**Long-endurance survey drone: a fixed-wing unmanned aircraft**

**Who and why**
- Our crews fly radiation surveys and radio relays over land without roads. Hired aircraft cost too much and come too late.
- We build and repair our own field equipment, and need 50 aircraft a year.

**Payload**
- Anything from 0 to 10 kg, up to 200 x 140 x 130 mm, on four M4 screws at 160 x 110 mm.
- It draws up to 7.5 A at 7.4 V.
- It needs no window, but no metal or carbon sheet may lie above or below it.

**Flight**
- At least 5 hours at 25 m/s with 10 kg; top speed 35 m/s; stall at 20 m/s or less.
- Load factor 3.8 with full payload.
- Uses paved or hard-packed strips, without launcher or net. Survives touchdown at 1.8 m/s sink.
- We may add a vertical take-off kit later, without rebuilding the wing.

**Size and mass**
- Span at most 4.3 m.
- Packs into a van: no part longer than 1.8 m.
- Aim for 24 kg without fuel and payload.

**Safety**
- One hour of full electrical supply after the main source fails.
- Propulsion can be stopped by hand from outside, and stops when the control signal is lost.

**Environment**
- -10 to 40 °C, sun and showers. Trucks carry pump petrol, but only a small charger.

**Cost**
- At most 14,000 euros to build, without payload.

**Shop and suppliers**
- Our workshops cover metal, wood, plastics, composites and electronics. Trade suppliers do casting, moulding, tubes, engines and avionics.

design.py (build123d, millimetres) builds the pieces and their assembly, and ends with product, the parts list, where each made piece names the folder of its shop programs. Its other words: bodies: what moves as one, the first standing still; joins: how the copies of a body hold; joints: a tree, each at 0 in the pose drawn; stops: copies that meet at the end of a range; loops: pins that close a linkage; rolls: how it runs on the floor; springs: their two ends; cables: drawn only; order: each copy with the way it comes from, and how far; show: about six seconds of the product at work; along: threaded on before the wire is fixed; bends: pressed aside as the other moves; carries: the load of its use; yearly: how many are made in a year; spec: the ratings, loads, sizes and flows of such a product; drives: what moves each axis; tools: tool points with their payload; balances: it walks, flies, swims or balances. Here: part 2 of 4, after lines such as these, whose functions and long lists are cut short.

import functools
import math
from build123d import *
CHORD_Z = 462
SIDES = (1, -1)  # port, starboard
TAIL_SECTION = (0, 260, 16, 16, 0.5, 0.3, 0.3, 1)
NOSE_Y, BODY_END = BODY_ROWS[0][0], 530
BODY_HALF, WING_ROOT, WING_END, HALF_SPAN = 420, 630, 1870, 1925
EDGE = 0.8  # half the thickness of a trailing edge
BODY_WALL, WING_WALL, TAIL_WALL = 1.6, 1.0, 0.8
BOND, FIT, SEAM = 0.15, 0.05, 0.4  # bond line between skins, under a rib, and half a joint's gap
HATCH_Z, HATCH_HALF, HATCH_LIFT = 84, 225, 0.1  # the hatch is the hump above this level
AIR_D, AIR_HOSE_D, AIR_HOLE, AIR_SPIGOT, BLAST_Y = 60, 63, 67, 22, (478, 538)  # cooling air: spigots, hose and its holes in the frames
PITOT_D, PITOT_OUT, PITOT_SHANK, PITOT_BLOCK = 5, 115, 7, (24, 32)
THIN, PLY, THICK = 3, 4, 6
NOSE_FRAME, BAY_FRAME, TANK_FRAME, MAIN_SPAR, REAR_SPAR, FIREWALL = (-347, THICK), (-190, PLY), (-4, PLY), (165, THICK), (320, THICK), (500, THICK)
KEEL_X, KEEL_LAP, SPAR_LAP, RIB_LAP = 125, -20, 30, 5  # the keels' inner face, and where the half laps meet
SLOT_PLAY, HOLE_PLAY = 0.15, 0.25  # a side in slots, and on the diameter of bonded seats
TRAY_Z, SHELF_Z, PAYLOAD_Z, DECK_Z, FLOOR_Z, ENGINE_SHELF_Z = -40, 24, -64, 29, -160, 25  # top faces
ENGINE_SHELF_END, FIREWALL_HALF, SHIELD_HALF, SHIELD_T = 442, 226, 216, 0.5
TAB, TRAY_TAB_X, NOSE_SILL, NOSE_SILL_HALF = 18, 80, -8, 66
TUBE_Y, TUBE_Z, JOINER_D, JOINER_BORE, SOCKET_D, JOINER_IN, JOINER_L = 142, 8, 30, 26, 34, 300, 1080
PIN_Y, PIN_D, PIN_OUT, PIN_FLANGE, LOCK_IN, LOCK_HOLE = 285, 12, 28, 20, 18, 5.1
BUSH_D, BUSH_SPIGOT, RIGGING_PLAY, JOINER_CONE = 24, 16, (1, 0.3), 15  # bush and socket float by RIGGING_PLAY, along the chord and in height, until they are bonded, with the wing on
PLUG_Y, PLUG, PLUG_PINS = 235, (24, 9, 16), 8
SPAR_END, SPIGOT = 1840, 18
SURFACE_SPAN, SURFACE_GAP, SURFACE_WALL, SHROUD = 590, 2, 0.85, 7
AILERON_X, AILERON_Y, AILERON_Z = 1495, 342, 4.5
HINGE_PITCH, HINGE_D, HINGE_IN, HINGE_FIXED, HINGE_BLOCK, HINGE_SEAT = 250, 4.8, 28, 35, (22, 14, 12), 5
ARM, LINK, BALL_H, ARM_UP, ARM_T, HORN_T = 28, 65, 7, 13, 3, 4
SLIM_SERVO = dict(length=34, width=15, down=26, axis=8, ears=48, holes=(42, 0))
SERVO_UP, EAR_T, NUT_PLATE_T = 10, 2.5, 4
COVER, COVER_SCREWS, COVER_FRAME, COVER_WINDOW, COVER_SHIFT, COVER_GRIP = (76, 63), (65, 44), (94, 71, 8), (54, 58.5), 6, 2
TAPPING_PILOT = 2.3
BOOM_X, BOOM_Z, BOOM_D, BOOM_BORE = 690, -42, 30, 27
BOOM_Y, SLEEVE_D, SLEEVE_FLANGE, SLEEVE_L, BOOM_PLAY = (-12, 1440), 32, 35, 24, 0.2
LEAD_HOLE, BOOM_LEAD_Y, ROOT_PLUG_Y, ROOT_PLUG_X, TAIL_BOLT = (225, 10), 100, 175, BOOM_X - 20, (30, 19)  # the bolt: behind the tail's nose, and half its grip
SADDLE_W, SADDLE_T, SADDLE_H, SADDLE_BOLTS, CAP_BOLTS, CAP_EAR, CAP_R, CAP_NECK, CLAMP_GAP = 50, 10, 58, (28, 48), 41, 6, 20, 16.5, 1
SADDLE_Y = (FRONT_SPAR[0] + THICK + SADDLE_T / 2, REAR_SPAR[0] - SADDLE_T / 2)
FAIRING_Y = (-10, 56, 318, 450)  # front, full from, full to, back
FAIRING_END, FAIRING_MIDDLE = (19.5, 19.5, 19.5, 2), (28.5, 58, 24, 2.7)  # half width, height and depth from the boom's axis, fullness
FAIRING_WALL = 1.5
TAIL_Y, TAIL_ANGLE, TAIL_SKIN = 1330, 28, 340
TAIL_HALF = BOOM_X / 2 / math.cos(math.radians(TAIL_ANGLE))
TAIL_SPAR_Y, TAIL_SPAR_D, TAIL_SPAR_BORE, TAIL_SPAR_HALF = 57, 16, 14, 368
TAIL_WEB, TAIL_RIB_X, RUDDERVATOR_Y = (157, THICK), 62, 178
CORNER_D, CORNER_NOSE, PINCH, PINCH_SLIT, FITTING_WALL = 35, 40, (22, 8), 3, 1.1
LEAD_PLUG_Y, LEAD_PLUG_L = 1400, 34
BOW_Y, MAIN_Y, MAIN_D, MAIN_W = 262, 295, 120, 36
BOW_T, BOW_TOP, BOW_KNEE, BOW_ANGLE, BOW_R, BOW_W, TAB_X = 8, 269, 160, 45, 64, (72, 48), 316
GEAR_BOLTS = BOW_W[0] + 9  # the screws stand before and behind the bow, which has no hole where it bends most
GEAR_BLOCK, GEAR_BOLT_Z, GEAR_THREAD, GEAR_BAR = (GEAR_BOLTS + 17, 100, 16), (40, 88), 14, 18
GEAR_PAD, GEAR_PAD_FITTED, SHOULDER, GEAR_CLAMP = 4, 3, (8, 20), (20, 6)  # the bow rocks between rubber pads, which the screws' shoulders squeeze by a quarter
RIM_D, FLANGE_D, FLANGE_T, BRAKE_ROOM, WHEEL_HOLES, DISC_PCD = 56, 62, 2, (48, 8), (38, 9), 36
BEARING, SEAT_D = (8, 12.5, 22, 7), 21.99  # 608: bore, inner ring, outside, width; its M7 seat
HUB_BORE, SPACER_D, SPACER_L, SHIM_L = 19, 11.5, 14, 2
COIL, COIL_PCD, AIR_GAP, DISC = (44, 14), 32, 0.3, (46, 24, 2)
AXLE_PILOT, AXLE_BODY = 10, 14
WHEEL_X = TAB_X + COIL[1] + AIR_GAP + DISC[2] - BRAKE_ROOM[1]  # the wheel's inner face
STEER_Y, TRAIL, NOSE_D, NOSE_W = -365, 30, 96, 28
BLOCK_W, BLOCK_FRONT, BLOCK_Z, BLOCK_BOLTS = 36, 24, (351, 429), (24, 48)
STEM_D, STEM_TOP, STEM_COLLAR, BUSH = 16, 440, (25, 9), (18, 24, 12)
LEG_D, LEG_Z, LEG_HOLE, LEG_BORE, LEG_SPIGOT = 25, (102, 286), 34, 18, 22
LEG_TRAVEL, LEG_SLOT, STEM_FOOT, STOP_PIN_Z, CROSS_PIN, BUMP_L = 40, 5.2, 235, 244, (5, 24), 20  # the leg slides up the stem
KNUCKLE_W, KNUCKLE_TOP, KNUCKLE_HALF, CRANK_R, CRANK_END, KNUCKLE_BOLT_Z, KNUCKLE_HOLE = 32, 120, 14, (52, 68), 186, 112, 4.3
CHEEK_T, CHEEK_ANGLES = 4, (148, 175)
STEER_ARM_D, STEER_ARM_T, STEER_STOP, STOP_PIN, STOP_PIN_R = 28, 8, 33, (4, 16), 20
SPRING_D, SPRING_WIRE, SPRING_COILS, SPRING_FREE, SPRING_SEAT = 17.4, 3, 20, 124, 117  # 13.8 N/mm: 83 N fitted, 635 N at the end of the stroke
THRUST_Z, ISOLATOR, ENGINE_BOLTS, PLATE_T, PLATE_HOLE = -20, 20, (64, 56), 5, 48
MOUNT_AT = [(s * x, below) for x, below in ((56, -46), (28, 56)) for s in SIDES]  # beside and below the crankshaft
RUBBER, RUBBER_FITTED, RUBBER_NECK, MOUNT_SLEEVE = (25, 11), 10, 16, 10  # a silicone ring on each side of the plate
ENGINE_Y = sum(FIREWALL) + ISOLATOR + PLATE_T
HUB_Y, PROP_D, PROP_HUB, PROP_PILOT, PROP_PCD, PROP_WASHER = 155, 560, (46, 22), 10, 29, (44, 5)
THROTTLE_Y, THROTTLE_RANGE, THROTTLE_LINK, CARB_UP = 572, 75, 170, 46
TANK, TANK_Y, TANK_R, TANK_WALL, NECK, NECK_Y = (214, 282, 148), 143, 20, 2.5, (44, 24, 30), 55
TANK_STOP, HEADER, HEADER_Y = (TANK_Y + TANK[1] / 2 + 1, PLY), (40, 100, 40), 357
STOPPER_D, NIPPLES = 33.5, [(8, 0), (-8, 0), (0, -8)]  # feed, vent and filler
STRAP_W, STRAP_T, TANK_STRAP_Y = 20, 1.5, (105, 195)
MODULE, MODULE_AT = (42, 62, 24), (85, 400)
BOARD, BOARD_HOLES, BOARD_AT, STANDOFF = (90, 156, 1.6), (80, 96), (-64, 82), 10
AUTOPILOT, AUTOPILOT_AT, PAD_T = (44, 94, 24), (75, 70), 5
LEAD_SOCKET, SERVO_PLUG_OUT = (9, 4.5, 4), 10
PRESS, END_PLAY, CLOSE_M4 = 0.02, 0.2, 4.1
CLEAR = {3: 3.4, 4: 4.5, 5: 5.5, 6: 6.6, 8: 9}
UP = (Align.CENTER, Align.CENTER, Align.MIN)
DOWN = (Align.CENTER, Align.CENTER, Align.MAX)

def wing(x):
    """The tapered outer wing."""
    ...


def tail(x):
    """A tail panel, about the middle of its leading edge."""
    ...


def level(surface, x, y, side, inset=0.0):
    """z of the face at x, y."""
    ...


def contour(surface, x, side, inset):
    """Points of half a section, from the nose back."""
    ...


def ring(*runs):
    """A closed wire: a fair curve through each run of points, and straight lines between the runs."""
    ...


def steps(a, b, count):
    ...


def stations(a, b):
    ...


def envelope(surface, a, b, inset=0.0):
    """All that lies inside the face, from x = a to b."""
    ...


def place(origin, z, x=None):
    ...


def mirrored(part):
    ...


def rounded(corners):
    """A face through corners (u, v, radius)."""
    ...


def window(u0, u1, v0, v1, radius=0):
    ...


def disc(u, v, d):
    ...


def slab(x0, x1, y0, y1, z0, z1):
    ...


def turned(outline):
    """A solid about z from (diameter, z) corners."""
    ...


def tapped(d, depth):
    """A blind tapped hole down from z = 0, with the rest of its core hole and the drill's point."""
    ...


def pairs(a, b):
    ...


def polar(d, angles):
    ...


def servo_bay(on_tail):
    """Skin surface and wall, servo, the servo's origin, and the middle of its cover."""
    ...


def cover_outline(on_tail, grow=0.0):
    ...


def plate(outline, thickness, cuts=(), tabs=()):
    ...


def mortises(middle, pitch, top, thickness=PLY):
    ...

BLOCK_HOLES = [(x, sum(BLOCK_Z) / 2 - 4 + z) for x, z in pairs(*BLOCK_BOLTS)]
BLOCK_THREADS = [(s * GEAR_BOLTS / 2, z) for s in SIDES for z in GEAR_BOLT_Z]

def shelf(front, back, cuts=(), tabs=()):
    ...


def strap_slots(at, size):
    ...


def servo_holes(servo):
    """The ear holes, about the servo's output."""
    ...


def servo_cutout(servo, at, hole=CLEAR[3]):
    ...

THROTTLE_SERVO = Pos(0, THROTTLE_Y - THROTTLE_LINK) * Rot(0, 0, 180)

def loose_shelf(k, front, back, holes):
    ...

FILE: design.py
def make_tank_floor():
    straps = [window(s * TANK[0] / 2, s * (TANK[0] / 2 + PLY), y - STRAP_W / 2 - 1, y + STRAP_W / 2 + 1) for s in SIDES for y in TANK_STRAP_Y]
    gear = [window(s * (KEEL_X - GEAR_BLOCK[2] - 1), s * (KEEL_X + 1), BOW_Y - GEAR_BLOCK[0] / 2 - 1, REAR_SPAR[0]) for s in SIDES]
    holes = [window(-80, 80, y, y + long, 15) for y, long in ((22, 62), (125, 35), (215, 45))] + mortises(0, TRAY_TAB_X, sum(TANK_STOP))
    return shelf(TANK_FRAME[0], sum(TANK_STOP) + 10, straps + gear + holes)


def make_tank_stop():
    pegs = [window(s * (TRAY_TAB_X - TAB) / 2, s * (TRAY_TAB_X + TAB) / 2, FLOOR_Z - PLY, FLOOR_Z) for s in SIDES]
    return plate(rounded([(-60, FLOOR_Z, 0), (60, FLOOR_Z, 0), (50, FLOOR_Z + 32, 8), (-50, FLOOR_Z + 32, 8)]), PLY, tabs=pegs)


def make_deck():
    return loose_shelf(1, TANK_FRAME[0], MAIN_SPAR[0] - 2, [disc(0, NECK_Y, 36)] + [disc(BOARD_AT[0] + x, BOARD_AT[1] + y, CLEAR[3]) for x, y in pairs(*BOARD_HOLES)])


def make_engine_shelf():
    header = [window(-STRAP_W / 2 - 1, STRAP_W / 2 + 1, *sorted(HEADER_Y + s * (HEADER[0] / 2 + gap) for gap in (0, PLY))) for s in SIDES]
    return shelf(sum(REAR_SPAR), ENGINE_SHELF_END, header + servo_cutout(SLIM_SERVO, THROTTLE_SERVO) + strap_slots(MODULE_AT, MODULE))


# ---------------------------------------------------------------- control surfaces and their servo bays
def control_surface(surface, x0, y0, z0):
    """About the middle of its hinge line: a hollow wedge with a round nose, three hinge blocks and a horn."""
    def section(x, inset):
        radius = min(side * (level(surface, x0 + x, y0, side) - z0) for side in SIDES) - 0.3 - inset
        edge = surface(x0 + x)[1] - y0
        end, half = (edge - 8, EDGE + 8 * radius / edge - inset) if inset else (edge, EDGE)
        drop = -z0 * end / edge
        nose = [Vector(x, radius * math.sin(math.radians(8)), side * radius * math.cos(math.radians(8))) for side in SIDES]
        back = [Vector(x, end, drop + side * half) for side in SIDES]
        return Wire([Edge.make_three_point_arc(nose[0], (x, -radius, 0), nose[1]), *Wire.make_polygon([nose[1], back[1], back[0], nose[0]], close=False).edges()])

    half, horn = SURFACE_SPAN / 2, COVER_SHIFT + ARM_UP + ARM_T
    cells = [(-half + 2, -HINGE_PITCH - 5), (-HINGE_PITCH + 5, -128), (-126, -5), (5, horn - HORN_T), (horn, 134), (136, HINGE_PITCH - 5), (HINGE_PITCH + 5, half - 2)]
    with BuildPart() as part:
        add(Solid.make_loft([section(x, 0) for x in steps(-half, half, 8)]))
        with Locations(place((0, 36, -z0 * 0.4), (1, 0, 0))):
            Cylinder(2.5, SURFACE_SPAN + 2, mode=Mode.SUBTRACT)  # lets the powder out
        add([Solid.make_loft([section(x, SURFACE_WALL) for x in steps(*cell, 4)]) for cell in cells], mode=Mode.SUBTRACT)
        with BuildSketch(Plane.YZ.offset(horn)):
            add(rounded([(10, -4, 0), (-8, -ARM - 5, 4), (4, -ARM - 5, 4), (30, -4, 0)]))
            add(disc(0, -ARM, 3.1), mode=Mode.SUBTRACT)
        extrude(amount=-HORN_T)
        for x in (-HINGE_PITCH, 0, HINGE_PITCH):
            add(slab(x - 3.2, x + 3.2, -20, 3.4, -20, 20), mode=Mode.SUBTRACT)
            with Locations(place((x, 0, 0), (0, 1, 0))):
                Cylinder((HINGE_D + HOLE_PLAY) / 2, HINGE_IN + 1, align=UP, mode=Mode.SUBTRACT)
    return part.part


@functools.cache
def make_port_aileron():
    return control_surface(wing, AILERON_X, AILERON_Y, AILERON_Z)


def make_starboard_aileron():
    return mirrored(make_port_aileron())


def make_ruddervator():
    return control_surface(tail, 0, RUDDERVATOR_Y, 0)


def servo_cover(on_tail):
    """Flush with the lower skin; the servo lies on its flat back between two lugs."""
    surface, _, servo, origin, middle = servo_bay(on_tail)
    with BuildPart() as cover:
        extrude(Pos(0, 0, middle.Z) * cover_outline(on_tail), 20, dir=(0, 0, -1))
        add(envelope(surface, middle.X - 60, middle.X + 60), mode=Mode.INTERSECT)
        for s in SIDES:
            near, far = sorted(middle.Y + s * (servo["length"] / 2 + gap) for gap in (0.3, 8.5))
            add(slab(origin.X - 9, origin.X, near, far, middle.Z, -middle.Z))
        with Locations([place(origin + (0, y, z), (1, 0, 0)) for y, z in servo_holes(servo)]):
            Cylinder(TAPPING_PILOT / 2, 20, mode=Mode.SUBTRACT)
        extrude(window(origin.X + ARM_UP - 1, origin.X + ARM_UP + ARM_T + 1, origin.Y - 16, origin.Y + 16, 2), 30, both=True, mode=Mode.SUBTRACT)
        with Locations([middle + (x, y, -COVER_GRIP) for x, y in pairs(*COVER_SCREWS)]):
            Cylinder(3.1, 10, align=DOWN, mode=Mode.SUBTRACT)
            Cylinder(1.6, 10, mode=Mode.SUBTRACT)
    return cover.part


def servo_frame(on_tail):
    """Bonded inside the lower skin, round the cover's opening; the servo's plug and lead pass in a notch."""
    surface, wall, _, _, middle = servo_bay(on_tail)
    wide, long, high = COVER_FRAME
    with BuildPart() as frame:
        with BuildSketch(Plane(middle + (0, 0, high))):
            RectangleRounded(wide, long, 8)
            RectangleRounded(*COVER_WINDOW, 1, mode=Mode.SUBTRACT)
            with Locations(pairs(*COVER_SCREWS)):
                Circle(TAPPING_PILOT / 2, mode=Mode.SUBTRACT)
        extrude(amount=-30)
        add(envelope(surface, middle.X - 60, middle.X + 60, wall + FIT), mode=Mode.INTERSECT)
        extrude(Pos(0, 0, middle.Z) * cover_outline(on_tail, 0.3), 20, dir=(0, 0, -1), mode=Mode.SUBTRACT)
        add(slab(middle.X - COVER[0] / 2 + 1, middle.X, middle.Y - 8, middle.Y + 8, -30, 30), mode=Mode.SUBTRACT)
        add(slab(middle.X - wide, middle.X, middle.Y - 8, middle.Y + 8, -4, 30), mode=Mode.SUBTRACT)
    return frame.part


def make_port_servo_cover():
    return servo_cover(False)


def make_starboard_servo_cover():
    return mirrored(servo_cover(False))


def make_tail_servo_cover():
    return servo_cover(True)


def make_port_servo_frame():
    return servo_frame(False)


def make_starboard_servo_frame():
    return mirrored(servo_frame(False))


def make_tail_servo_frame():
    return servo_frame(True)


# ---------------------------------------------------------------- booms and tail fittings
def fairing_body(wall):
    front, full_from, full_to, back = FAIRING_Y
    sections = []
    for y in steps(front, back, 34):
        t = min(1, (y - front) / (full_from - front), (back - y) / (back - full_to))
        half, high, deep, full = (a + (b - a) * t * t * (3 - 2 * t) for a, b in zip(FAIRING_END, FAIRING_MIDDLE))
        bent = lambda v: math.copysign(abs(v) ** (2 / full), v)
        points = [Vector(BOOM_X + (half - wall) * bent(math.sin(a)), y, BOOM_Z + ((high if math.cos(a) > 0 else deep) - wall) * bent(math.cos(a)))
                  for a in steps(math.pi / 16, math.pi / 16 + 2 * math.pi, 16)[:-1]]
        sections.append(Wire([Edge.make_spline(points, periodic=True, parameters=list(range(17)))]))
    return Solid.make_loft(sections)


@functools.cache
def make_port_fairing():
    """Bonded on the boom; it comes off the wing with it, and holds the plug of the tail's lead."""
    front, back = FAIRING_Y[0], FAIRING_Y[-1]
    under_wing = Solid.make_loft([ring(line := contour(wing, x, -1, -FIT), [line[-1] + (0, 0, 60)], [line[0] + (0, 0, 60)]) for x in stations(BOOM_X - 50, BOOM_X + 50)])
    with BuildPart() as fairing:
        add(fairing_body(0))
        add(fairing_body(FAIRING_WALL) & slab(0, WING_END, front + 5, back - 5, -100, 100), mode=Mode.SUBTRACT)
        add(under_wing, mode=Mode.SUBTRACT)
        with Locations(place((BOOM_X, front - 1, BOOM_Z), (0, 1, 0))):
            Cylinder((BOOM_D + HOLE_PLAY) / 2, back - front + 2, align=UP, mode=Mode.SUBTRACT)
        with Locations([(BOOM_X + s * CAP_BOLTS / 2, y, BOOM_Z - CAP_EAR) for s in SIDES for y in SADDLE_Y]):
            Cylinder(4.25, 30, align=DOWN, mode=Mode.SUBTRACT)  # for the key of the cap screws
    return fairing.part


def make_starboard_fairing():
    return mirrored(make_port_fairing())


def sleeve_profile():
    half, groove = SLEEVE_L / 2, SADDLE_T / 2 + END_PLAY
    return [(SLEEVE_FLANGE, -half), (SLEEVE_FLANGE, -groove), (SLEEVE_D, -groove), (SLEEVE_D, groove), (SLEEVE_FLANGE, groove), (SLEEVE_FLANGE, half)]


def make_boom_sleeve():
    """Bonded on the boom and in its cap, with the tail rigged: its flanges find the saddle, and the cap keeps it from turning."""
    return spindle(sleeve_profile(), bore(BOOM_D + BOOM_PLAY, SLEEVE_L / 2, -SLEEVE_L / 2, 0.5))


def make_boom():
    """Along y, about the tail's nose. It runs through both saddles, and its open front takes the spigot of a lift kit.
    The lead leaves it just behind the front saddle, where it hardly bends; both holes are drilled at rigging."""
    with BuildPart() as boom:
        with BuildSketch(Plane.XZ.offset(TAIL_Y - BOOM_Y[1])):
            Circle(BOOM_D / 2)
            Circle(BOOM_BORE / 2, mode=Mode.SUBTRACT)
        extrude(amount=BOOM_Y[1] - BOOM_Y[0])
        add([place((0, BOOM_LEAD_Y - TAIL_Y, 0), (-1, 0, 0)) * bore(8, 0, BOOM_D), Pos(0, TAIL_BOLT[0]) * bore(CLOSE_M4, -BOOM_D, BOOM_D)], mode=Mode.SUBTRACT)
    return boom.part


def saddle_outline():
    with BuildSketch(mode=Mode.PRIVATE) as outline:
        add(rounded([(-SADDLE_W / 2, CLAMP_GAP / 2, 0), (SADDLE_W / 2, CLAMP_GAP / 2, 0), (SADDLE_W / 2, SADDLE_H, 8), (-SADDLE_W / 2, SADDLE_H, 8)]))
        Circle(SLEEVE_D / 2, mode=Mode.SUBTRACT)
    return outline.face()


SADDLE_WINDOW = (-15, 15, 23, 39, 5)


def make_saddle():
    with BuildPart() as saddle:
        add(plate(saddle_outline(), SADDLE_T, [window(*SADDLE_WINDOW)] + [disc(s * SADDLE_BOLTS[0] / 2, SADDLE_BOLTS[1], 4) for s in SIDES]))
        add([place((s * CAP_BOLTS / 2, CLAMP_GAP / 2, SADDLE_T / 2), (0, -1, 0)) * tapped(4, 11) for s in SIDES], mode=Mode.SUBTRACT)
    return saddle.part


def cap_outline(ears=True):
    half, top, ear = SADDLE_W / 2, -CLAMP_GAP / 2, -CAP_EAR - CLAMP_GAP / 2
    with BuildSketch(mode=Mode.PRIVATE) as outline:
        add(rounded([(half, top, 0), (-half, top, 0), (-half, ear - 2, 0), (-CAP_NECK + 5, -CAP_R, 12), (CAP_NECK - 5, -CAP_R, 12), (half, ear - 2, 0)]))
        Circle(SLEEVE_D / 2, mode=Mode.SUBTRACT)
        if ears:
            add([window(s * CAP_NECK, s * SADDLE_W, -2 * CAP_R, ear) for s in SIDES], mode=Mode.SUBTRACT)
    return outline.face()


def make_saddle_cap():
    with BuildPart() as cap:
        extrude(cap_outline(), SADDLE_T, dir=(0, 0, 1))
        with Locations([place((s * CAP_BOLTS / 2, 0, SADDLE_T / 2), (0, 1, 0)) for s in SIDES]):
            Cylinder(CLEAR[4] / 2, 2 * CAP_EAR + 2, mode=Mode.SUBTRACT)
    return cap.part


@functools.cache
def tail_stub():
    """The end of a tail panel as part of a fitting: a spigot for the skins, a socket for the spar, hollow round it."""
    start, hollow_end = TAIL_SKIN - SPIGOT, TAIL_HALF + 14
    with BuildPart() as stub:
        add(envelope(tail, start, TAIL_SKIN + 2, TAIL_WALL + FIT) & slab(0, 500, 8, 228, -50, 50))
        add(envelope(tail, TAIL_SKIN + SEAM, TAIL_HALF + 12))
        for room, back in ((envelope(tail, start - 1, TAIL_SKIN + 4, TAIL_WALL + FITTING_WALL), 226), (envelope(tail, TAIL_SKIN + 3, hollow_end, FITTING_WALL), 246)):
            add([room & slab(0, 500, a, b, -50, 50) for a, b in ((10, TAIL_SPAR_Y - 1), (TAIL_SPAR_Y + 1, back))], mode=Mode.SUBTRACT)
        with Locations(place((start, TAIL_SPAR_Y, 0), (1, 0, 0))):
            Cylinder(TAIL_SPAR_D / 2 + 2, TAIL_SPAR_HALF + 3 - start, align=UP)
            Cylinder((TAIL_SPAR_D + HOLE_PLAY) / 2, TAIL_SPAR_HALF + 1 - start, align=UP, mode=Mode.SUBTRACT)
    return stub.part


def make_tail_corner():
    """Bolted through the boom's end, which stops on a shoulder; the pinch takes up the play. The servo lead passes behind it into the panel."""
    axis, stop, chord = place((TAIL_HALF, 0, 0), (0, 1, 0), (1, 0, 0)), BOOM_Y[1] - TAIL_Y, TAIL_SECTION[1]
    out, ear = TAIL_HALF + PINCH[0], PINCH[1]
    with BuildPart() as corner:
        add(tail_stub() & slab(0, TAIL_HALF, -10, chord + 10, -50, 50))
        add(axis * turned([(0, -CORNER_NOSE), (CORNER_D - 2, -CORNER_NOSE), (CORNER_D, 2 - CORNER_NOSE), (CORNER_D, 160), (28, 215), (10, chord + 4), (0, chord + 4)]))
        extrude(window(TAIL_HALF, out + 6, 4 - CORNER_NOSE, 20 - CORNER_NOSE, 3), ear, both=True)
        with Locations((TAIL_HALF, TAIL_BOLT[0])):
            Cylinder(6, 2 * TAIL_BOLT[1])
            Cylinder(CLOSE_M4 / 2 + 0.05, 2 * TAIL_BOLT[1], mode=Mode.SUBTRACT)
        add(axis * turned([(0, -CORNER_NOSE), (BOOM_D + 1, -CORNER_NOSE), (BOOM_D + BOOM_PLAY, 1 - CORNER_NOSE), (BOOM_D + BOOM_PLAY, stop), (BOOM_BORE, stop), (BOOM_BORE, stop + 3), (CORNER_D - 3, stop + 6), (CORNER_D - 3, 160), (25, 215), (8, chord + 1), (0, chord + 1)]), mode=Mode.SUBTRACT)
        add(slab(TAIL_HALF - 30, TAIL_HALF, stop + 4, stop + 40, -6, 6), mode=Mode.SUBTRACT)
        add(slab(TAIL_HALF, out + 10, -CORNER_NOSE - 1, 15, -PINCH_SLIT / 2, PINCH_SLIT / 2), mode=Mode.SUBTRACT)
        with Locations((out, 12 - CORNER_NOSE, 0)):
            Cylinder(CLEAR[4] / 2, 2 * ear + 1, mode=Mode.SUBTRACT)
    return corner.part


def make_tail_apex():
    with BuildPart() as apex:
        for s in SIDES:
            stub = Rot(0, s * TAIL_ANGLE, 0) * Pos(s * TAIL_HALF, 0, 0) * Rot(0, 90 + s * 90, 0) * tail_stub()
            add(stub & slab(min(0, s * 200), max(0, s * 200), -10, 300, -100, 100))
    return apex.part


# ---------------------------------------------------------------- wing lock, pitot mount, tank
def wing_pin_profile():
    """From the flange inside the root rib to the coned tip."""
    end = THICK + PIN_OUT
    return [(PIN_FLANGE, -2), (PIN_FLANGE, 0), (PIN_D - 0.04, 0), (PIN_D - 0.04, end - 4), (PIN_D - 4, end)]


def spindle(profile, *cuts):
    """A turned piece from its outside corners (diameter, z), less its bores and holes."""
    with BuildPart() as part:
        with BuildSketch(Plane.XZ):
            with BuildLine():
                Polyline([(0, profile[0][1]), *[(d / 2, z) for d, z in profile], (0, profile[-1][1])], close=True)
            make_face()
        revolve(axis=Axis.Z)
        for cut in cuts:
            add(cut, mode=Mode.SUBTRACT)
    return part.part


def bore(d, z0, z1, lead=0.0):
    """A plain bore, with a lead-in at z0."""
    way = math.copysign(lead, z1 - z0)
    return turned([(0, z0), *([(d + 2 * lead, z0)] if lead else []), (d, z0 + way), (d, z1), (0, z1)])


def cross_hole(d, z, axis=(1, 0, 0), long=80):
    return place((0, 0, z), axis) * bore(d, -long / 2, long / 2)


def make_wing_pin():
    """The lock screw goes right through it."""
    return spindle(wing_pin_profile(), cross_hole(LOCK_HOLE, THICK + LOCK_IN))


def make_joiner_cone():
    """Leads the joiner into its socket."""
    spigot = JOINER_BORE - HOLE_PLAY
    return spindle([(18, -JOINER_CONE), (JOINER_D - 0.5, -2), (JOINER_D - 0.5, 0), (spigot, 0), (spigot, 11), (spigot - 1, 12)],
                   turned([(0, -JOINER_CONE), (14, -JOINER_CONE), (spigot - 3, -1), (spigot - 3, 12), (0, 12)]))


def lock_bush_profile():
    return [(BUSH_SPIGOT - 1, 0.2), (BUSH_SPIGOT, 0.7), (BUSH_SPIGOT, THICK + 1), (BUSH_D, THICK + 1), (BUSH_D, PIN_OUT - 0.5), (BUSH_D - 1, PIN_OUT)]


def make_lock_bush():
    """Bonded while it sits on the wing's pin with the screw through both, so that no plywood sets its place."""
    up, rim, head = place((0, 0, LOCK_IN), (1, 0, 0)), BUSH_D / 2, 2.24 * 5
    screw = turned([(0, rim), (head, rim), (LOCK_HOLE, rim - (head - LOCK_HOLE) / 2), (LOCK_HOLE, 0), (5, 0), (5, -rim), (0, -rim)])
    return spindle(lock_bush_profile(), bore(PIN_D, 0.2, PIN_OUT, 0.5), up * screw)


def pitot_mount_profile():
    return [(PITOT_SHANK, -PITOT_BLOCK[1] + 8), (PITOT_SHANK, 0), (14, 0), (14, 3), (8, 14)]


def make_pitot_mount():
    return spindle(pitot_mount_profile(), bore(PITOT_D + 0.1, -40, 20))


def tank_body(wall=0.0):
    """About the middle of its floor."""
    with BuildPart(mode=Mode.PRIVATE) as tank:
        with Locations((0, 0, wall)):
            Box(*(size - 2 * wall for size in TANK), align=UP)
        fillet(tank.edges(), TANK_R - wall)
        with Locations((0, NECK_Y - TANK_Y, TANK[2] - 10)):
            Cylinder(NECK[0] / 2 - wall, NECK[1] + 10 - wall, align=UP)
        top, root = [edge for edge in tank.edges().filter_by(GeomType.CIRCLE).sort_by(Axis.Z, reverse=True) if edge.is_closed]
        fillet(top, 6 - wall)
        fillet(root, 3 + wall)
    return tank.part


def make_tank():
    """8.1 litres, at the centre of gravity in flight; it slides forward into the payload bay and lifts out."""
    with BuildPart() as tank:
        add(tank_body())
        add(tank_body(TANK_WALL), mode=Mode.SUBTRACT)
        with Locations((0, NECK_Y - TANK_Y, TANK[2] + NECK[1])):
            Cylinder(NECK[2] / 2, 4 * TANK_WALL, mode=Mode.SUBTRACT)
    return tank.part


# ---------------------------------------------------------------- landing gear
BOW_RISE = (TAB_X - BOW_T / 2 - BOW_KNEE) * math.tan(math.radians(BOW_ANGLE))
BOW_TANGENT = (BOW_R + BOW_T / 2) * math.tan(math.radians(BOW_ANGLE / 2))
COIL_HOLES = polar(COIL_PCD, (90, 210, 330))


def make_bow():
    """The spring bow of the main gear, about the middle of its top face; the legs sweep back to the axles."""
    knee, foot, axle = Vector(BOW_KNEE, -BOW_T / 2), Vector(TAB_X - BOW_T / 2, -BOW_T / 2 - BOW_RISE), MAIN_D / 2 - BOW_TOP
    wide, narrow, sweep, leg = BOW_W[0] / 2, BOW_W[1] / 2, MAIN_Y - BOW_Y, (foot - knee).length
    with BuildPart() as bow:
        with BuildSketch(Plane.XZ):
            with BuildLine():
                FilletPolyline((-BOW_T, knee.Y), knee, foot, (foot.X, axle - narrow - 5), radius=BOW_R + BOW_T / 2)
                offset(amount=BOW_T / 2, side=Side.BOTH)
            make_face()
        extrude(amount=sweep + wide, both=True)
        with BuildSketch(Plane((knee.X, 0, knee.Y), x_dir=(foot.X - knee.X, 0, foot.Y - knee.Y), z_dir=(knee.Y - foot.Y, 0, foot.X - knee.X))):
            edge = [(-leg, 0, wide), (BOW_TANGENT, 0, wide), (leg - BOW_TANGENT, sweep, narrow), (2 * leg, sweep, narrow)]
            Polygon([(u, middle - half) for u, middle, half in edge] + [(u, middle + half) for u, middle, half in edge[::-1]], align=None)
        extrude(amount=leg, both=True, mode=Mode.INTERSECT)
        with BuildSketch(Plane.YZ.offset(foot.X)):
            add(window(sweep - wide, sweep + wide, axle - 2 * wide, axle))
            add(disc(sweep, axle, 2 * narrow), mode=Mode.SUBTRACT)
            add([disc(sweep, axle, AXLE_PILOT)] + [disc(sweep + y, axle + z, CLEAR[3]) for y, z in COIL_HOLES])
        extrude(amount=BOW_T, both=True, mode=Mode.SUBTRACT)
        split(bisect_by=Plane.YZ)
        mirror(about=Plane.YZ)
    return bow.part


def gear_block_outline():
    """A bar on the bow, and a post over each of its screws."""
    long, high, _ = GEAR_BLOCK
    half = [(long / 2, 0, 2), (long / 2, high, 6), (GEAR_BOLTS - long / 2, high, 6), (GEAR_BOLTS - long / 2, GEAR_BAR, 10)]
    return rounded(half + [(-u, v, radius) for u, v, radius in half[::-1]])


def make_gear_block():
    with BuildPart() as block:
        add(plate(gear_block_outline(), GEAR_BLOCK[2], [disc(*at, 6) for at in BLOCK_THREADS]))
        add([place((s * GEAR_BOLTS / 2, 0, GEAR_BLOCK[2] / 2), (0, -1, 0)) * tapped(6, GEAR_THREAD) for s in SIDES], mode=Mode.SUBTRACT)
    return block.part


def make_gear_pad():
    long, _, wide = GEAR_BLOCK
    return plate(window(-wide / 2, wide / 2, -long / 2, long / 2, 3), GEAR_PAD, [disc(0, s * GEAR_BOLTS / 2, SHOULDER[0] + 0.2) for s in SIDES])


def make_gear_clamp():
    """Backs the lower pad over the bow's whole width; the eye at its back takes the tether for run-ups."""
    (wide, thick), long = GEAR_CLAMP, GEAR_BLOCK[0] / 2 + 2
    return plate(window(-wide / 2, wide / 2, -long, long + 16, 8), thick, [disc(0, s * GEAR_BOLTS / 2, SHOULDER[0] + 0.4) for s in SIDES] + [disc(0, long + 6, 8)])


def hub_profile(wide):
    lip = (FLANGE_D - RIM_D) / 2
    return [(FLANGE_D, 0), (FLANGE_D, FLANGE_T), (RIM_D, FLANGE_T + lip), (RIM_D, wide - FLANGE_T - lip), (FLANGE_D, wide - FLANGE_T), (FLANGE_D, wide)]


LIGHT_HOLES = polar(WHEEL_HOLES[0], range(0, 360, 60))
DISC_HOLES = polar(DISC_PCD, (30, 150, 270))


def hub(wide, room):
    """Two 608 bearings against a shoulder; room is the recess for the brake."""
    cuts = [bore(HUB_BORE, 0, wide), bore(SEAT_D, room, room + BEARING[3], 0.4), bore(SEAT_D, wide, wide - BEARING[3], 0.4)]
    cuts += [Pos(x, y) * bore(WHEEL_HOLES[1], 0, wide) for x, y in LIGHT_HOLES]
    if room:
        cuts += [bore(BRAKE_ROOM[0], 0, room)] + [place((x, y, room), (0, 0, -1)) * tapped(3, 8) for x, y in DISC_HOLES]
    return spindle(hub_profile(wide), *cuts)


def make_main_hub():
    return hub(MAIN_W, BRAKE_ROOM[1])


def make_nose_hub():
    return hub(NOSE_W, 0)


def main_axle_profile():
    """From the pilot in the bow's tab, past the brake coil, to the journal."""
    shoulder = WHEEL_X - TAB_X + BRAKE_ROOM[1]
    end, pilot, journal = shoulder + 2 * BEARING[3] + SPACER_L - 0.2, AXLE_PILOT - 0.03, BEARING[0]
    return [(pilot - 0.8, 0.4 - BOW_T), (pilot, 0.8 - BOW_T), (pilot, 0), (AXLE_BODY, 0), (AXLE_BODY, COIL[1]), (SPACER_D, COIL[1]), (SPACER_D, shoulder),
            (journal, shoulder), (journal, end - 0.4), (journal - 0.8, end)]


def make_main_axle():
    profile = main_axle_profile()
    return spindle(profile, place((0, 0, profile[0][1]), (0, 0, -1)) * tapped(6, 14), Pos(0, 0, profile[-1][1]) * tapped(4, 11))


def nose_axle_profile():
    half, d = KNUCKLE_W / 2 + CHEEK_T - 0.2, BEARING[0] - 0.01
    return [(d - 0.8, -half), (d, 0.4 - half), (d, half - 0.4), (d - 0.8, half)]


def make_nose_axle():
    half = nose_axle_profile()[-1][1]
    return spindle(nose_axle_profile(), *[place((0, 0, s * half), (0, 0, s)) * tapped(4, 11) for s in SIDES])


def make_spacer(long=SPACER_L):
    return spindle([(SPACER_D, 0), (SPACER_D, long)], bore(BEARING[0] + 0.1, 0, long))


def make_shim():
    return make_spacer(SHIM_L)


def make_steering_block():
    """About the steering axis; its back is bolted to the nose frame."""
    back, high = NOSE_FRAME[0] - STEER_Y, BLOCK_Z[1] - BLOCK_Z[0]
    with BuildPart() as block:
        extrude(steering_block_outline(), high, dir=(0, 0, 1))
        add([bore(BUSH[0], 0, high / 2 + 1, 0.5), bore(BUSH[0], high, high / 2, 0.5)], mode=Mode.SUBTRACT)
        add([place((x, back, z - BLOCK_Z[0]), (0, 1, 0)) * tapped(4, 11) for x, z in BLOCK_HOLES], mode=Mode.SUBTRACT)
        add(Pos(0, -STOP_PIN_R) * bore(STOP_PIN[0] - PRESS, high, high - STOP_PIN[1] / 2 - 1), mode=Mode.SUBTRACT)
    return block.part


def steering_block_outline():
    back = NOSE_FRAME[0] - STEER_Y
    return window(-BLOCK_W / 2, BLOCK_W / 2, -BLOCK_FRONT, back)


STEER_ARM_Z = TRAY_Z + CHORD_Z + ARM_UP + ARM_T - STEER_ARM_T  # its top is level with the servo's arm


COLLAR_Z = BLOCK_Z[0] - 1 - END_PLAY - STEM_COLLAR[1]  # its underside


def stem_profile():
    rod, journal, (collar, high) = LEG_BORE - 0.1, STEM_D - 0.03, STEM_COLLAR
    return [(rod - 1, STEM_FOOT), (rod, STEM_FOOT + 0.5), (rod, COLLAR_Z), (collar, COLLAR_Z), (collar, COLLAR_Z + high), (journal, COLLAR_Z + high), (journal, STEM_TOP - 0.8), (journal - 1.6, STEM_TOP)]


def make_stem():
    return spindle(stem_profile(), cross_hole(CROSS_PIN[0] - PRESS, STOP_PIN_Z), cross_hole(4, STEER_ARM_Z + STEER_ARM_T / 2, (0, 1, 0)))


def leg_profile():
    spigot = LEG_SPIGOT - 0.06
    return [(spigot - 1, LEG_Z[0]), (spigot, LEG_Z[0] + 0.5), (spigot, KNUCKLE_TOP), (LEG_D, KNUCKLE_TOP), (LEG_D, LEG_Z[1] - 3), (LEG_D - 2, LEG_Z[1])]


def make_nose_leg():
    """Slides on the stem, whose cross pin runs in the two slots and carries the steering; it meets the bump ring 5 before the end of its stroke."""
    with BuildPart() as leg:
        add(spindle(leg_profile(), bore(LEG_BORE, LEG_Z[1], LEG_Z[0], 0.5), cross_hole(CLOSE_M4, KNUCKLE_BOLT_Z, (0, 1, 0))))
        with BuildSketch(Plane.YZ):
            with Locations((0, STOP_PIN_Z - LEG_TRAVEL / 2)):
                SlotOverall(LEG_TRAVEL + CROSS_PIN[0], LEG_SLOT, rotation=90)
        extrude(amount=LEG_D, both=True, mode=Mode.SUBTRACT)
    return leg.part


def spring_seat_profile():
    d = LEG_BORE - 0.1
    return [(d, LEG_Z[0]), (d, SPRING_SEAT - 0.5), (d - 1, SPRING_SEAT)]


def make_spring_seat():
    return spindle(spring_seat_profile(), cross_hole(CLOSE_M4, KNUCKLE_BOLT_Z, (0, 1, 0)))


def make_leg_spring():
    return make_ring(SPRING_D - 2 * SPRING_WIRE, SPRING_D, STEM_FOOT - SPRING_SEAT)


def about_nose_axle(radius, angle):
    return (TRAIL + radius * math.cos(math.radians(angle)), NOSE_D / 2 + radius * math.sin(math.radians(angle)))


CHEEK_HOLES = [about_nose_axle(sum(CRANK_R) / 2, angle) for angle in CHEEK_ANGLES]


def knuckle_outline():
    """Side view: a crown on the leg, cranked down in front of the tyre."""
    inner, outer = CRANK_R
    back, front = (math.degrees(math.acos((y - TRAIL) / radius)) for y, radius in ((KNUCKLE_HALF, inner), (-KNUCKLE_HALF, outer)))
    with BuildSketch(mode=Mode.PRIVATE) as outline:
        with BuildLine():
            Polyline(about_nose_axle(inner, back), (KNUCKLE_HALF, KNUCKLE_TOP), (-KNUCKLE_HALF, KNUCKLE_TOP), about_nose_axle(outer, front))
            CenterArc((TRAIL, NOSE_D / 2), outer, front, CRANK_END - front)
            Line(about_nose_axle(outer, CRANK_END), about_nose_axle(inner, CRANK_END))
            CenterArc((TRAIL, NOSE_D / 2), inner, back, CRANK_END - back)
        make_face()
        for corner, radius in ((about_nose_axle(outer, front), 7), (about_nose_axle(outer, CRANK_END), 6), (about_nose_axle(inner, CRANK_END), 3)):
            fillet(outline.vertices().sort_by_distance((*corner, 0))[0], radius)
    return outline.face()

def make_knuckle():
    with BuildPart() as knuckle:
        add(plate(knuckle_outline(), KNUCKLE_W, [disc(*at, KNUCKLE_HOLE) for at in CHEEK_HOLES]))
        socket = place((0, 0, KNUCKLE_W / 2), (0, 1, 0))
        add([socket * bore(LEG_SPIGOT, KNUCKLE_TOP, LEG_Z[0] - 0.5, 0.5), socket * bore(LEG_SPIGOT - 0.5, KNUCKLE_TOP, LEG_Z[0] - 1.5)], mode=Mode.SUBTRACT)
        add(place((0, KNUCKLE_BOLT_Z, KNUCKLE_W / 2), (1, 0, 0)) * bore(CLOSE_M4, -20, 20), mode=Mode.SUBTRACT)
    return knuckle.part


def make_cheek():
    eyes = [(*at, 7.5) for at in CHEEK_HOLES] + [(TRAIL, NOSE_D / 2, 10)]
    with BuildSketch() as outline:
        add(Face(Wire.make_polygon([eye[:2] for eye in eyes])))
        offset(amount=9)
    return plate(outline.face(), CHEEK_T, [disc(*at, CLOSE_M4) for at in CHEEK_HOLES] + [disc(TRAIL, NOSE_D / 2, BEARING[0])])


def steering_arm_outline():
    """Two lugs at its front meet the block's pin just beyond the servo's range."""
    half, turn = STEER_ARM_D / 2, math.radians(STEER_STOP)
    root, end = [(r * math.sin(turn) + STOP_PIN[0] / 2 * math.cos(turn), STOP_PIN[0] / 2 * math.sin(turn) - r * math.cos(turn)) for r in (STOP_PIN_R - 3, STOP_PIN_R + 4)]
    lug = [(*root, 1.5), (*end, 1), (half + 6, -half - 1, 2)]
    return rounded([(-half, half, 6), (-half, -6, 4), *[(-u, v, radius) for u, v, radius in lug[::-1]], *lug, (half + 5, -10, 3), (ARM + 5, -4.5, 4), (ARM + 5, 4.5, 4), (half - 2, half, 6)])


def make_steering_arm():
    with BuildPart() as arm:
        add(plate(steering_arm_outline(), STEER_ARM_T, [disc(0, 0, STEM_D), disc(ARM, 0, 3)]))
        add(place((0, 0, STEER_ARM_T / 2), (0, 1, 0)) * bore(CLOSE_M4, 0, STEER_ARM_D), mode=Mode.SUBTRACT)
    return arm.part


# ---------------------------------------------------------------- engine mount, board, pad
def make_engine_plate():
    """Waisted for the blast tubes; it floats between the silicone rings on bolts that keep it even if they fail."""
    half = [(28, -38, 10), (43, -61, 14), (71, -61, 14), (71, -34, 10), (42, -21, 8), (42, 70, 14)]
    holes = [disc(*at, RUBBER_NECK) for at in MOUNT_AT] + [disc(*at, CLEAR[5]) for at in pairs(*ENGINE_BOLTS)]
    return plate(rounded(half + [(-u, v, radius) for u, v, radius in half[::-1]]), PLATE_T, holes + [disc(0, 0, PLATE_HOLE)])


def mount_sleeve_profile():
    """About the plate's front face: a foot on the heat shield, and a tube that sets the rings' squeeze."""
    foot, end = SHIELD_T - ISOLATOR, PLATE_T + RUBBER_FITTED
    return [(RUBBER[0], foot), (RUBBER[0], -RUBBER_FITTED), (MOUNT_SLEEVE, -RUBBER_FITTED), (MOUNT_SLEEVE, end - 0.5), (MOUNT_SLEEVE - 1, end)]


def make_mount_sleeve():
    return spindle(mount_sleeve_profile(), bore(CLEAR[6], -ISOLATOR, ISOLATOR))


PROP_HOLES = polar(PROP_PCD, (45, 135, 225, 315))


def prop_washer_profile():
    d, thick = PROP_WASHER
    return [(d, 0), (d, thick - 1), (d - 2, thick)]


def make_prop_washer():
    return spindle(prop_washer_profile(), bore(PROP_PILOT + 0.1, 0, PROP_WASHER[1]), *[Pos(x, y) * bore(CLEAR[5], 0, PROP_WASHER[1]) for x, y in PROP_HOLES])


def make_power_board():
    with BuildSketch() as outline:
        RectangleRounded(*BOARD[:2], 3)
    return plate(outline.face(), BOARD[2], [disc(*at, 3.2) for at in pairs(*BOARD_HOLES)])


def make_damping_pad():
    return plate(window(-AUTOPILOT[0] / 2, AUTOPILOT[0] / 2, -AUTOPILOT[1] / 2, AUTOPILOT[1] / 2, 4), PAD_T)


# ---------------------------------------------------------------- standard parts
def hexagon(across, z0, z1):
    return Solid.extrude(Face(Wire.make_polygon([(x, y, z0) for x, y in polar(across / math.cos(math.pi / 6), range(0, 360, 60))])), (0, 0, z1 - z0))


def shank(d, long):
    return [(0.77 * d, -long), (d, 0.12 * d - long)]


def make_cap_screw(d, long):
    head, key = {3: (5.5, 2.5), 4: (7, 3), 5: (8.5, 4), 6: (10, 5)}[d]
    return spindle([*shank(d, long), (d, 0), (head, 0), (head, 0.9 * d), (head - 0.2 * d, d)], hexagon(key, 0.45 * d, d))


def make_button_screw(d, long):
    head, key = {3: (5.7, 2), 4: (7.6, 2.5), 5: (9.5, 3), 6: (10.5, 4)}[d]
    return spindle([*shank(d, long), (d, 0), (head, 0), (head, 0.08 * d), (0.9 * head, 0.22 * d), (0.7 * head, 0.42 * d), (0.42 * head, 0.55 * d)], hexagon(key, 0.22 * d, d))


def make_countersunk_screw(d, long):
    return spindle([*shank(d, long), (d, -0.62 * d), (2.24 * d, 0)], hexagon({3: 2, 5: 3}[d], -0.44 * d, 0))


def make_tapping_screw():
    return spindle([(0.6, -9.5), (2.9, -7.2), (2.9, 0), (5.5, 0), (5.5, 1.4), (3.6, 2.4)], slab(-1.5, 1.5, -0.35, 0.35, 1.1, 3), slab(-0.35, 0.35, -1.5, 1.5, 1.1, 3))


def make_shoulder_screw():
    """ISO 7379; the shoulder's end lies on z = 0."""
    d, long = SHOULDER
    return spindle([*shank(6, 11), (6, -2.6), (4.6, -2.6), (4.6, 0), (d, 0), (d, long), (13, long), (13, long + 5), (12, long + 5.5)], hexagon(4, long + 2.2, long + 6))


def make_wing_nut():
    with BuildPart() as nut:
        add(turned([(0, 0), (16, 0), (13, 10), (0, 10)]))
        for s in SIDES:
            extrude(Plane.XZ * rounded([(s * 5, 2, 0), (s * 20, 10, 4), (s * 17, 19, 4), (s * 5, 10, 0)]), 1.6, both=True)
        Cylinder(4, 40, mode=Mode.SUBTRACT)
    return nut.part


def make_nut(d, across, high, collar=0.0):
    with BuildPart() as nut:
        add(hexagon(across, 0, high))
        if collar:
            Cylinder(0.46 * across, collar, align=UP)
        Cylinder(d / 2, max(high, collar), align=UP, mode=Mode.SUBTRACT)
    return nut.part


def make_ring(inside, outside, long):
    return spindle([(outside, 0), (outside, long)], bore(inside, 0, long))


def make_dowel(d, long):
    return spindle([(d - 0.8, 0), (d, 0.4), (d, long - 0.4), (d - 0.8, long)])


def make_flanged(inside, barrel, deep, flange, thick):
    """A plain bush: its flange lies on z = 0."""
    return spindle([(barrel, -deep), (barrel, 0), (flange, 0), (flange, thick)], bore(inside, -deep, thick))


def make_anchor_nut(d=4, base=14, high=6):
    return spindle([(base, 0), (base, 1), (2 * d, 2), (1.75 * d, high)], bore(d, 0, high))


def make_grommet(hole=8, panel=BODY_WALL):
    return spindle([(hole + 2, -panel - 1.8), (hole + 4, -panel), (hole, -panel), (hole, 0), (hole + 4, 0), (hole + 2, 1.8)], bore(hole - 3, -panel - 2, 2))


def make_isolator():
    """One ring of a pair, at its free size; its shoulder lies on the plate at z = 0."""
    d, high = RUBBER
    over = (high - RUBBER_FITTED) / 2
    return spindle([(RUBBER_NECK, 0.1 - PLATE_T / 2), (RUBBER_NECK, -over), (d, -over), (d, high - over)], bore(MOUNT_SLEEVE, -PLATE_T, high))


def make_hose_clip():
    with BuildPart() as clip:
        add(make_ring(AIR_HOSE_D - 0.4, AIR_HOSE_D + 1.2, 9))
        add(slab(AIR_HOSE_D / 2 + 0.2, AIR_HOSE_D / 2 + 8, -8, 8, 0, 9))
    return clip.part


def make_filler():
    """Shuts by itself when the pump's nozzle is drawn; its flange lies on z = 0."""
    return spindle([(4, -22), (4, -12), (8, -12), (8, 0), (13, 0), (12, 2)], bore(4, 2, -8))


def make_lead_plug():
    """Plug and socket together, along y."""
    with BuildPart() as plug:
        Box(8, LEAD_PLUG_L, 4)
        Box(8.8, 18, 4.8)
        chamfer(plug.edges().filter_by(Axis.Y).group_by(Axis.Z)[-1], 0.6)
    return plug.part


def make_tyre(d, wide):
    shoulder, seat = 0.4 * wide, [(dia / 2 - 1.2, z) for dia, z in hub_profile(wide)[1:-1]]
    with BuildPart() as tyre:
        with BuildSketch(Plane.XZ):
            add(rounded([*[(r, z, 0) for r, z in seat], (FLANGE_D / 2 + 3, wide - 0.5, 2), (d / 2, wide - 0.5, shoulder), (d / 2, 0.5, shoulder), (FLANGE_D / 2 + 3, 0.5, 2)]))
            with Locations([(d / 2, wide / 2 + s * wide / 9) for s in SIDES]):
                Rectangle(3, 1.5, mode=Mode.SUBTRACT)
        revolve(axis=Axis.Z)
    return tyre.part


def make_brake_coil():
    return spindle([(COIL[0], 0), (COIL[0], COIL[1])], bore(AXLE_BODY + 0.1, 0, COIL[1]), *[Pos(x, y) * bore(3, 0, 8) for x, y in COIL_HOLES])


def make_brake_disc():
    outside, inside, thick = DISC
    sunk = turned([(0, 0), (6.72, 0), (3.2, 1.76), (3.2, thick), (0, thick)])
    return spindle([(outside, 0), (outside, thick)], bore(inside, 0, thick), *[Pos(x, y) * sunk for x, y in DISC_HOLES])


def lead_socket():
    """The keyed hollow of a socket, below z = 0."""
    wide, high, deep = LEAD_SOCKET
    return slab(-high / 2, high / 2, -wide / 2, wide / 2, -deep, 0) + slab(0, high / 2 + 1, -1, 1, -deep, 0)


def make_servo_plug():
    wide, high, _ = LEAD_SOCKET
    with BuildPart() as plug:
        add([lead_socket(), slab(-high / 2, high / 2, -wide / 2, wide / 2, 0, SERVO_PLUG_OUT)])
    return plug.part


def make_servo_case(servo):
    """The ears' underside lies on z = 0, the output's axis is z."""
    with BuildPart() as case:
        with BuildSketch(Plane.XY.offset(-servo["down"])):
            with Locations((servo["axis"] - servo["length"] / 2, 0)):
                RectangleRounded(servo["length"], servo["width"], 1.5)
        extrude(amount=servo["down"] + SERVO_UP)
        with BuildSketch():
            with Locations((servo["axis"] - servo["length"] / 2, 0)):
                RectangleRounded(servo["ears"], servo["width"], 1.5)
            with Locations(servo_holes(servo)):
                Circle(1.6, mode=Mode.SUBTRACT)
        extrude(amount=EAR_T)
        Cylinder(6.5, SERVO_UP + 1.5, align=UP)
        add(bore(6, SERVO_UP + 2, SERVO_UP - 4), mode=Mode.SUBTRACT)
        add(place((servo["axis"] - servo["length"] / 2, 0, -servo["down"]), (0, 0, -1), (1, 0, 0)) * lead_socket(), mode=Mode.SUBTRACT)
    return case.part


def lever(z):
    """A servo arm or throttle lever along x, tapped M3 for the ball."""
    return Pos(0, 0, z) * plate(rounded([(-5.5, -5.5, 5), (ARM + 4, -3.6, 3), (ARM + 4, 3.6, 3), (-5.5, 5.5, 5)]), ARM_T, [disc(ARM, 0, 3)])


def make_servo_output():
    """The 25-tooth spline with its aluminium arm and screw."""
    with BuildPart() as output:
        add(spindle([(5.9, SERVO_UP - 4), (5.9, SERVO_UP + 2), (9, SERVO_UP + 2), (9, ARM_UP + 1), (5.5, ARM_UP + 1), (5.5, ARM_UP + ARM_T + 0.6)]))
        add(lever(ARM_UP))
    return output.part


BALL_D, BALL_NECK, LINK_SHANK, ROD_END = 6.4, 4.4, 20, 10


def make_link_ball():
    with BuildPart() as ball:
        Sphere(BALL_D / 2)
        Cylinder(BALL_NECK / 2, BALL_H)
        Cylinder(1.5, BALL_H, mode=Mode.SUBTRACT)
    return ball.part


def make_link_eye():
    along = place((0, 0, 0), (1, 0, 0))
    with BuildPart() as eye:
        Cylinder(4.75, 4)
        add([slab(0, 9, -2.9, 2.9, -2, 2), along * turned([(0, 6), (4, 6), (6, 8), (6, LINK_SHANK), (0, LINK_SHANK)])])
        Sphere(BALL_D / 2 + 0.04, mode=Mode.SUBTRACT)
        add(along * bore(3, LINK_SHANK, 9), mode=Mode.SUBTRACT)
    return eye.part


def make_hinge_half(fixed):
    """A pinned hinge point, about its pin along x: the fork points forward and the tongue aft."""
    way, long = (-1, HINGE_FIXED) if fixed else (1, HINGE_IN)  # the moving shank is trimmed
    with BuildPart() as half:
        add(place((0, 0, 0), (0, way, 0)) * turned([(0, 3.4), (HINGE_D, 3.4), (HINGE_D, long - 3), (2, long), (0, long)]))
        for x0, x1 in ((-2.2, -0.9), (0.9, 2.2)) if fixed else ((-0.8, 0.8),):
            extrude(Plane.YZ.offset(x0) * rounded([(-2.4 * way, -2.4, 1.8), (5 * way, -1, 0), (5 * way, 1, 0), (-2.4 * way, 2.4, 1.8)]), x1 - x0, dir=(1, 0, 0))
        add(cross_hole(1.6 if fixed else 1.66, 0, long=4.4), mode=Mode.ADD if fixed else Mode.SUBTRACT)
    return half.part


def make_wing_plug(male):
    """Six poles, keyed by a cut corner; its mating face lies on z = 0."""
    wide, high, long = PLUG
    with BuildPart() as plug:
        Box(wide, high, long, align=DOWN)
        with Locations([(k * 3.5, 0, 0) for k in steps(-2.5, 2.5, 5)]):
            Cylinder(0.9 if male else 0.95, PLUG_PINS + (not male), align=UP if male else DOWN, mode=Mode.ADD if male else Mode.SUBTRACT)
        chamfer(plug.edges().filter_by(Axis.Z).sort_by_distance((wide, high, 0))[0], 2)
    return plug.part


def make_case(wide, long, high, corner=3, front=(), back=(), side=()):
    """A pack or an electronic unit, with keyed sockets at these places along its walls."""
    seats = [((x, -long / 2, high / 2), (0, -1, 0)) for x in front] + [((x, long / 2, high / 2), (0, 1, 0)) for x in back] + [((-wide / 2, y, high / 2), (-1, 0, 0)) for y in side]
    with BuildPart() as case:
        with BuildSketch():
            RectangleRounded(wide, long, corner)
        extrude(amount=high)
        chamfer(case.edges().group_by(Axis.Z)[-1], 1)
        for seat, out in seats:
            add(place(seat, out, (0, 0, 1)) * lead_socket(), mode=Mode.SUBTRACT)
    return case.part


def make_strap(wide, high, corner):
    """Round a thing of this section and the shelf under it."""
    loop = lambda t: rounded([(-wide / 2 - t, -PLY - t, 0), (wide / 2 + t, -PLY - t, 0), (wide / 2 + t, high + t, corner + t), (-wide / 2 - t, high + t, corner + t)])
    with BuildPart() as strap:
        with BuildSketch(Plane.XZ):
            add(loop(STRAP_T))
            add(loop(0), mode=Mode.SUBTRACT)
        extrude(amount=STRAP_W / 2, both=True)
    return strap.part


def make_stopper():
    """Drawn at its free size: the neck squeezes it by a tenth, and its bead catches under the wall."""
    with BuildPart() as stopper:
        add(spindle([(3, -24), (3, -14), (NECK[2] - 3, -14), (STOPPER_D + 1, -7), (STOPPER_D, -4), (STOPPER_D, 0), (NECK[2] + 8, 0), (NECK[2] + 8, 5)]))
        with Locations(NIPPLES):
            Cylinder(2, 18, align=UP)
    return stopper.part


def make_clunk():
    """About the stopper: a limp line with a weighted felt filter, which lies at the tank's rear wall and falls with the fuel."""
    low, back = TANK_WALL + 7.5 - TANK[2] - NECK[1], TANK_Y + TANK[1] / 2 - NECK_Y - TANK_R
    with BuildPart() as clunk:
        with BuildLine() as run:
            Line((0, 0, -15), (0, 0, -30))
            Bezier((0, 0, -30), (0, 0, -110), (0, 70, low), (0, back - 22, low))
        with BuildSketch(Plane.XY.offset(-15)):
            Circle(2.5)
        sweep(path=run.wire())
        add(place((0, back, low), (0, -1, 0)) * turned([(0, 0), (14, 0), (14, 20), (6, 24), (0, 24)]))
        add(bore(3, -15, -28), mode=Mode.SUBTRACT)
    return clunk.part


def make_header_tank():
    """Stays full, and is drawn from its middle: two minutes at full throttle while the clunk is uncovered."""
    wide, long, high = HEADER
    with BuildPart() as header:
        Box(wide, long, high, align=UP)
        fillet(header.edges(), 6)
        add(place((0, 0, high / 2), (0, 1, 0)) * bore(4, -long / 2 - 10, long / 2 + 10))
    return header.part


def make_toggle():
    with BuildPart() as toggle:
        add(spindle([(6, -BODY_WALL - 1), (6, 6), (2.6, 6), (3.2, 15), (2, 16)]))
        add([slab(-6.5, 6.5, -4, 4, -BODY_WALL - 10, -BODY_WALL - 0.1)] + [slab(s * 4.7 - 0.4, s * 4.7 + 0.4, -1, 1, -BODY_WALL - 14, -BODY_WALL - 9) for s in SIDES])
    return toggle.part


def make_aerial():
    return spindle([(6, -9), (6, 0), (26, 0), (24, 4), (13, 12), (9, 24), (5, 27)])


def make_pitot():
    return spindle([(PITOT_D, -PITOT_BLOCK[1] - 14), (PITOT_D, PITOT_OUT - 5), (2.5, PITOT_OUT)], bore(1.5, PITOT_OUT, PITOT_OUT - 20))


# The engine, about the middle of its mounting face; z points aft along the crankshaft and y down.
CYLINDER_Z = {1: 44, -1: 58}
CARB_Z = THROTTLE_Y - ENGINE_Y
LEVER_UP = ENGINE_SHELF_Z + ARM_UP - THRUST_Z - CARB_UP


def make_engine():
    with BuildPart() as engine:
        add(spindle([(44, -4), (44, 0), (62, 0), (62, 82), (44, 96), (44, 100), (64, 100), (64, 116), (30, 116), (30, 122)]))
        add(plate(window(-ENGINE_BOLTS[0] / 2 - 7, ENGINE_BOLTS[0] / 2 + 7, -ENGINE_BOLTS[1] / 2 - 7, ENGINE_BOLTS[1] / 2 + 7, 7), 9, [disc(*at, 5) for at in pairs(*ENGINE_BOLTS)]))
        fins = [(d, z) for k in range(9) for d, z in ((44, 46 + 6 * k), (64, 46 + 6 * k), (64, 48 + 6 * k), (44, 48 + 6 * k))]
        add([place((0, 0, CYLINDER_Z[s]), (s, 0, 0)) * turned([(0, 10), (44, 10), *fins, (40, 100), (0, 100)]) for s in SIDES])
        add(bore(20.1, 123, 60), mode=Mode.SUBTRACT)
    return engine.part


def make_crankshaft():
    """With the generator's rotor, and the propeller hub: 10 mm pilot, four M5 on 29."""
    return spindle([(20, 60), (20, 122.2), (66, 122.2), (66, 102), (74, 102), (74, 126), (PROP_HUB[0], 132), (PROP_HUB[0], HUB_Y), (PROP_PILOT, HUB_Y), (PROP_PILOT, HUB_Y + PROP_HUB[1] + 4)],
                   *[Pos(x, y) * bore(5, HUB_Y, HUB_Y - 16) for x, y in PROP_HOLES])


def make_carburettor():
    """With its air filter and manifold, on top of the crankcase: all of it lies behind the firewall."""
    with BuildPart() as carburettor:
        add(Pos(0, -CARB_UP) * spindle([(28, CARB_Z - 30), (28, CARB_Z - 16), (18, CARB_Z - 16), (18, CARB_Z + 20)]))
        add(slab(-16, 16, -CARB_UP - 11, -CARB_UP + 11, CARB_Z - 13, CARB_Z + 13))
        add(slab(-12, 12, -CARB_UP - 10, -31, CARB_Z + 16, CARB_Z + 34))
        add(Pos(0, -CARB_UP) * cross_hole(5.1, CARB_Z, (0, 1, 0)), mode=Mode.SUBTRACT)
    return carburettor.part


def make_throttle_lever():
    with BuildPart() as throttle:
        add(spindle([(5, -10), (5, 11.1), (8, 11.1), (8, LEVER_UP + 1)]))
        add(lever(LEVER_UP))
    return throttle.part


def make_silencer():
    """About the cylinder's axis, which is x."""
    with BuildPart() as silencer:
        add(Pos(0, 54, 0) * spindle([(26, -26), (38, -20), (38, 36), (16, 46), (16, 86)], bore(13, 86, 40)))
        add(slab(-14, 14, 32, 42, -12, 12))
    return silencer.part


def make_plug_cap():
    with BuildPart() as cap:
        add(spindle([(16, 0), (16, 8), (19, 8), (19, 24), (15, 26)]))
        add(place((0, 0, 17), (1, 0, 0)) * turned([(0, 0), (11, 0), (9, 22), (0, 22)]))
    return cap.part


PROP_PITCH, PROP_CHORD = 254, 44


def make_propeller():
    """Left-handed: turning anticlockwise as seen from behind, as the engine does, it pushes."""
    hub_d, hub_t = PROP_HUB
    sections = []
    for t in steps(0.05, 1, 19):
        radius = t * PROP_D / 2
        chord = PROP_CHORD * max(0.2, (0.6 + 1.2 * t - 0.7 * t * t) * math.sqrt(1 - t ** 4) * 0.93)
        twist = min(math.degrees(math.atan(PROP_PITCH / (2 * math.pi * radius))), 0.5 * radius)
        thick = chord * (0.1 + 0.45 * (1 - t) ** 6) / 2
        faces = [[Vector(0, chord * (0.45 - u * u), side * (0.15 + 2.5 * thick * u * (1 - u * u))) for u in steps(0, 1, 6)] for side in SIDES]
        sections.append(Pos(radius, 0, hub_t / 2) * Rot(-twist, 0, 0) * ring(faces[0], faces[1][::-1]))
    with BuildPart() as propeller:
        Cylinder(hub_d / 2, hub_t, align=UP)
        with PolarLocations(0, 2):
            add(Solid.make_loft(sections))
        add([bore(PROP_PILOT + 0.1, 0, hub_t)] + [Pos(x, y) * bore(5.2, 0, hub_t) for x, y in PROP_HOLES], mode=Mode.SUBTRACT)
    return propeller.part


# ---------------------------------------------------------------- places
AIR = Pos(0, 0, CHORD_Z)
X, Y, Z = Vector(1, 0, 0), Vector(0, 1, 0), Vector(0, 0, 1)
TAILS = [AIR * Pos(s * BOOM_X / 2, TAIL_Y, BOOM_Z + BOOM_X / 2 * math.tan(math.radians(TAIL_ANGLE))) * Rot(0, s * TAIL_ANGLE, 0) for s in SIDES]
APEX = AIR * Pos(0, TAIL_Y, BOOM_Z + BOOM_X * math.tan(math.radians(TAIL_ANGLE)))
ENGINE = AIR * place((0, ENGINE_Y, THRUST_Z), Y, X)
STEERING = Pos(0, STEER_Y, 0)
MAINS = [place((s * WHEEL_X, MAIN_Y, MAIN_D / 2), s * X, s * Y) for s in SIDES]
TABS = [place((s * TAB_X, MAIN_Y, MAIN_D / 2), s * X, s * Y) for s in SIDES]
NOSE_HUB = place((-NOSE_W / 2, STEER_Y + TRAIL, NOSE_D / 2), X, Y)
PITOT = AIR * place((0, NOSE_Y - 0.1, 0), -Y, X)
BOARD_PLACE = AIR * Pos(*BOARD_AT, DECK_Z + STANDOFF)
FLIP = Rot(180, 0, 0)
HATCH_TOP = -HATCH_LIFT - BODY_WALL
# Each hinged surface: what it is fixed to, its hand, whether it is on the tail, and the middle of its hinge line
SURFACES = [(AIR, s, False, Vector(s * AILERON_X, AILERON_Y, AILERON_Z)) for s in SIDES] + [(panel, 1, True, Vector(0, RUDDERVATOR_Y, 0)) for panel in TAILS]


def across(station, hand=1, base=AIR):
    """The place of a plate that stands across the aircraft."""
    return base * place((0, sum(station) if hand > 0 else station[0], 0), -hand * Y, hand * X)
